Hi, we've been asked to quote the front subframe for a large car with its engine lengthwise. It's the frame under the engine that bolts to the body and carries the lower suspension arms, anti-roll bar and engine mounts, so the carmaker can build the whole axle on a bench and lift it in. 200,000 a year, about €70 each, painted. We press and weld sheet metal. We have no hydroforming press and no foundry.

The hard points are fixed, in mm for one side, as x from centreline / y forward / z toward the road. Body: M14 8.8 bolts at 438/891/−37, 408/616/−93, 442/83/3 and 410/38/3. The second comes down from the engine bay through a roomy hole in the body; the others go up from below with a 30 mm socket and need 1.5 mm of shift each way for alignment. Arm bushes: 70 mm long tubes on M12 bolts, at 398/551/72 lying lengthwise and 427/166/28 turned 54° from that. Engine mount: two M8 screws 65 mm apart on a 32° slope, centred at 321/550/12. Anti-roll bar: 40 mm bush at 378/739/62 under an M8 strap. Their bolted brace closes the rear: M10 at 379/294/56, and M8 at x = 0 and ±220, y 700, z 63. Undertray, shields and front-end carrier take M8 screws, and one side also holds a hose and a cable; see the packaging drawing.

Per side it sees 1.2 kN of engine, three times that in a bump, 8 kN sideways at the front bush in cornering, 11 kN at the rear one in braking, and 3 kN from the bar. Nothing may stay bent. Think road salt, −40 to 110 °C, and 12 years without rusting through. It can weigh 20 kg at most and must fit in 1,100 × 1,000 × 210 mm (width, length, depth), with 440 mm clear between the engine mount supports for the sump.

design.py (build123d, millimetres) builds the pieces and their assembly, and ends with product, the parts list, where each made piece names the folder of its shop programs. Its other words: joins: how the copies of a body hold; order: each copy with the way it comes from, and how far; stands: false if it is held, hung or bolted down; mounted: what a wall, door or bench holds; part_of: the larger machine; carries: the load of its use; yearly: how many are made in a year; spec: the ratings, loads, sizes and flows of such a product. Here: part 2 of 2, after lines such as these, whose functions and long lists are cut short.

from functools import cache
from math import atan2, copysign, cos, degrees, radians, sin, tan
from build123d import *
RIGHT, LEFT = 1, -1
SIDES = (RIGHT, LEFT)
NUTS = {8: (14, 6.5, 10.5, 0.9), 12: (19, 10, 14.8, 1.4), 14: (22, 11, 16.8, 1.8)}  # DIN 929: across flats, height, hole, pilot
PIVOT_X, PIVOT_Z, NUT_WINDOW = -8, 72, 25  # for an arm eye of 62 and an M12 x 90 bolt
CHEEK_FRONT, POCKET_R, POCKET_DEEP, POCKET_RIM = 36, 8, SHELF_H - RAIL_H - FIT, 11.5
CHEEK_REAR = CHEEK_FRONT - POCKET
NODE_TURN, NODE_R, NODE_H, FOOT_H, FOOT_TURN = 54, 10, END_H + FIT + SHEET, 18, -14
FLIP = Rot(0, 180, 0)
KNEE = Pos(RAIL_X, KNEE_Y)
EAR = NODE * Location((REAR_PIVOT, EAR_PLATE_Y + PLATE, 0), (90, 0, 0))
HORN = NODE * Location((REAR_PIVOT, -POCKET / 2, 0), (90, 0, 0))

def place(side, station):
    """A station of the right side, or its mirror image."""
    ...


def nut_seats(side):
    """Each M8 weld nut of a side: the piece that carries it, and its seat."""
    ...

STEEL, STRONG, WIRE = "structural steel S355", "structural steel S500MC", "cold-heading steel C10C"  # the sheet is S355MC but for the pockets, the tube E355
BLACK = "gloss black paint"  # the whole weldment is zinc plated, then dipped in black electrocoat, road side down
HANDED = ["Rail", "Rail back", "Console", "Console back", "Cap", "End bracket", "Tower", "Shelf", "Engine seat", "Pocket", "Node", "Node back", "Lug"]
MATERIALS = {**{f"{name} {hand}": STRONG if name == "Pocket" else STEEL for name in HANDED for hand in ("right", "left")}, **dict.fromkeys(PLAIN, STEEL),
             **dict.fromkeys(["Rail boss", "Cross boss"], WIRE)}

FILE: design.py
def side_welds(side):
    """The welds of one side, the steps that build it, and those that close its console round the crossmember.

    A fixture holds each piece, and gauge spacers set the pockets."""
    hand, k = ("right", 1) if side == RIGHT else ("left", 2)
    copy = lambda name: f"{name} {hand}-1" if name in HANDED else f"{name}-{k}"
    ear_nut = f"Weld nut M12-{k + 2}"
    seams = {"Rail": ["Rail back", "Rail boss", "Shelf", "Pocket", "Tower", "Console", "Node"],
             "Rail back": ["Rail boss", "Shelf", "Engine seat", "Tower", "Tower back", "Console back", "Node back"],
             "Shelf": ["Pocket", "Engine seat"], "Pocket": ["Step plate", "Weld nut M12"],
             "Tower": ["Tower plate", "Tower back"], "Tower plate": ["Tower back", "Weld nut M14"],
             "Console": ["Console back", "Cap", "End bracket"], "Cap": ["End bracket"], "Console back": ["Eye"],
             "Node": ["Node back", "Body sleeve", "Horn sleeve", "Ear boss", "Ear plate", "Lug"], "Ear plate": ["Ear boss"],
             "Node back": ["Body sleeve", "Crush tube", "Horn sleeve", "Ear boss", "Ear plate"]}
    seats = nut_seats(side)
    nuts = [(name, f"Weld nut M8-{(k - 1) * len(seats) + i}") for i, (name, _) in enumerate(seats, 1)]
    welds = [(copy(a), copy(b)) for a, others in seams.items() for b in others] + [(copy(name), nut) for name, nut in nuts]
    welds += [(a, copy(b)) for a in ("Crossmember-1", "Crossmember back-1") for b in ("Rail", "Rail back", "Console", "Console back")]
    welds += [(copy("Ear plate"), ear_nut)]

    def put(name, way, travel=120):
        return {"put": [name if name[0] == "@" or "-" in name else copy(name)], "travel": travel, "from": way}

    def along(station):
        return [round(v, 4) for v in Plane(place(side, station)).z_dir]

    def with_nuts(name):
        return {"group": f"{name} {hand}", "steps": [{"put": [copy(name)]}, *[
            put(nut, along(seat), 12 if name == "End bracket" else 70) for (on, nut), (_, seat) in zip(nuts, seats) if on == name]]}

    road, body, rear, outboard = [0, -1, 0], [0, 1, 0], [0, 0, -1], [side, 0, 0]
    steps = [*map(with_nuts, ("Console", "Cap", "End bracket", "Engine seat", "Lug")),
             {"group": f"Tower plate {hand}", "steps": [{"put": [copy("Tower plate")]}, put("Weld nut M14", road, 20)]},
             {"group": f"Ear {hand}", "steps": [{"put": [copy("Ear plate")]}, put(ear_nut, along(EAR * FLIP), 20), put("Ear boss", along(EAR), 20)]},
             {"group": f"Node {hand}", "steps": [{"put": [copy("Node")]}, put(f"@Ear {hand}", body), put("Horn sleeve", body)]},
             {"group": f"Side {hand}", "steps": [
                 {"put": [copy("Rail")]}, put("Rail back", body), put("Rail boss", road), put("Shelf", [-0.6 * side, -0.8, 0]), put("Pocket", road),
                 put("Weld nut M12", rear, 30), put("Step plate", road), put(f"@Engine seat {hand}", body, 150),
                 put("Tower", [-side, 0, 0], 60), put("Tower back", outboard), put(f"@Tower plate {hand}", body),
                 *([put("Cable tab", body)] if side == RIGHT else []),
                 put(f"@Node {hand}", road), put("Node back", body), put("Crush tube", body), put("Body sleeve", road), put(f"@Lug {hand}", road)]}]
    closing = [put("Console back", body), put(f"@Console {hand}", road), put(f"@End bracket {hand}", outboard), put(f"@Cap {hand}", road),
               put("Eye", body), *([put("Hose bracket", body)] if side == RIGHT else [])]
    return welds, steps, closing, put("Tension bush", along(HORN), 50)

(right_welds, right_steps, right_closing, right_bush), (left_welds, left_steps, left_closing, left_bush) = map(side_welds, SIDES)
ENGINE, CORNERING, BRAKING = 1200, 8000, 11000  # N on a seat (three times that in a bump), a front and a rear pivot
REAR_ARM = [round(cos(radians(NODE_TURN)), 3), 0, round(sin(radians(NODE_TURN)), 3)]
FRONT_CHEEKS = [[round(v, 1) for v in place(RIGHT, KNEE * Pos(PIVOT_X, y, PIVOT_Z)).position] for y in (CHEEK_FRONT, CHEEK_REAR)]

BOSSES, CLIPS = [f"Cross boss-{k}" for k in (1, 2, 3)], ["Clip-1", "Clip-2"]
product = {
    "name": "Car front subframe",
    "yearly": 200000,
    "part_of": "car",
    "stands": False,
    # eight M14 bolts clamp these to a car body, at three heights and not to one wall
    "mounted": ["Eye-1", "Eye-2", "Tower plate-1", "Tower plate-2", "Body sleeve-1", "Body sleeve-2", "Crush tube-1", "Crush tube-2"],
    "carries": [{"on": [f"Engine seat {hand}-1"], "newtons": ENGINE, "way": [0, -1, 0]} for hand in ("right", "left")],
    "spec": {"size": [1000, 190, 905], "grams": 17550, "use": "vehicle, outdoor", "celsius": [-40, 110],
             "loads": [  # both halves of a pivot's load act at once, and the left side bears the same
                 *[{"on": "Pocket right-1", "newtons": CORNERING / 2, "way": [-1, 0, 0], "at": at} for at in FRONT_CHEEKS],
                 *[{"on": name, "newtons": BRAKING / 2, "way": REAR_ARM} for name in ("Ear boss-1", "Horn sleeve-1")],
                 {"on": "Engine seat right-1", "newtons": 3 * ENGINE, "way": [0, -1, 0]}]},
    "pieces": {
        **{name: {"folder": name.lower().replace(" ", "_"), "material": material, "finish": BLACK} for name, material in MATERIALS.items()},
        "Tension bush": {"bought": "DIN 1498 slit spring tension bush 14/20 x 45, black zinc flake coat", "material": "spring steel", "finish": "blackened steel"},
        **{f"Weld nut M{d}": {"bought": f"DIN 929 hexagon weld nut M{d}", "material": WIRE, "finish": BLACK,
                              "threads": [{"male": False, "d": d, "pitch": pitch, "from": [0, 0, -NUTS[d][3]], "to": [0, 0, NUTS[d][1] - NUTS[d][3]]}]}
           for d, pitch in ((8, 1.25), (12, 1.75), (14, 2))}},
    "joins": [[a, b, "weld"] for a, b in [  # nuts are projection welded, the halves of rails and nodes by laser, all else by arc (MAG); beads are not drawn
        *[("Crossmember-1", other) for other in ["Crossmember back-1", *BOSSES, *CLIPS]],
        ("Eye-1", "Hose bracket-1"), ("Tower right-1", "Cable tab-1"), *right_welds, *left_welds]]
    + [[f"Tension bush-{k}", f"Horn sleeve-{k}", "press"] for k in (1, 2)],  # sprung in after the coat
    "order": [
        *right_steps, *left_steps,
        {"group": "Crossmember", "steps": [
            {"put": ["Crossmember-1"]}, {"put": ["Crossmember back-1"], "from": [0, 0, -1], "travel": 30},
            {"put": BOSSES, "from": [0, -1, 0], "travel": 30}, {"put": CLIPS, "from": [0, -1, 0], "travel": 30}]},
        {"put": ["@Crossmember"]},
        {"put": ["@Side right"], "from": [1, 0, 0], "travel": 120},
        {"put": ["@Side left"], "from": [-1, 0, 0], "travel": 120},
        *right_closing, *left_closing, right_bush, left_bush],
}
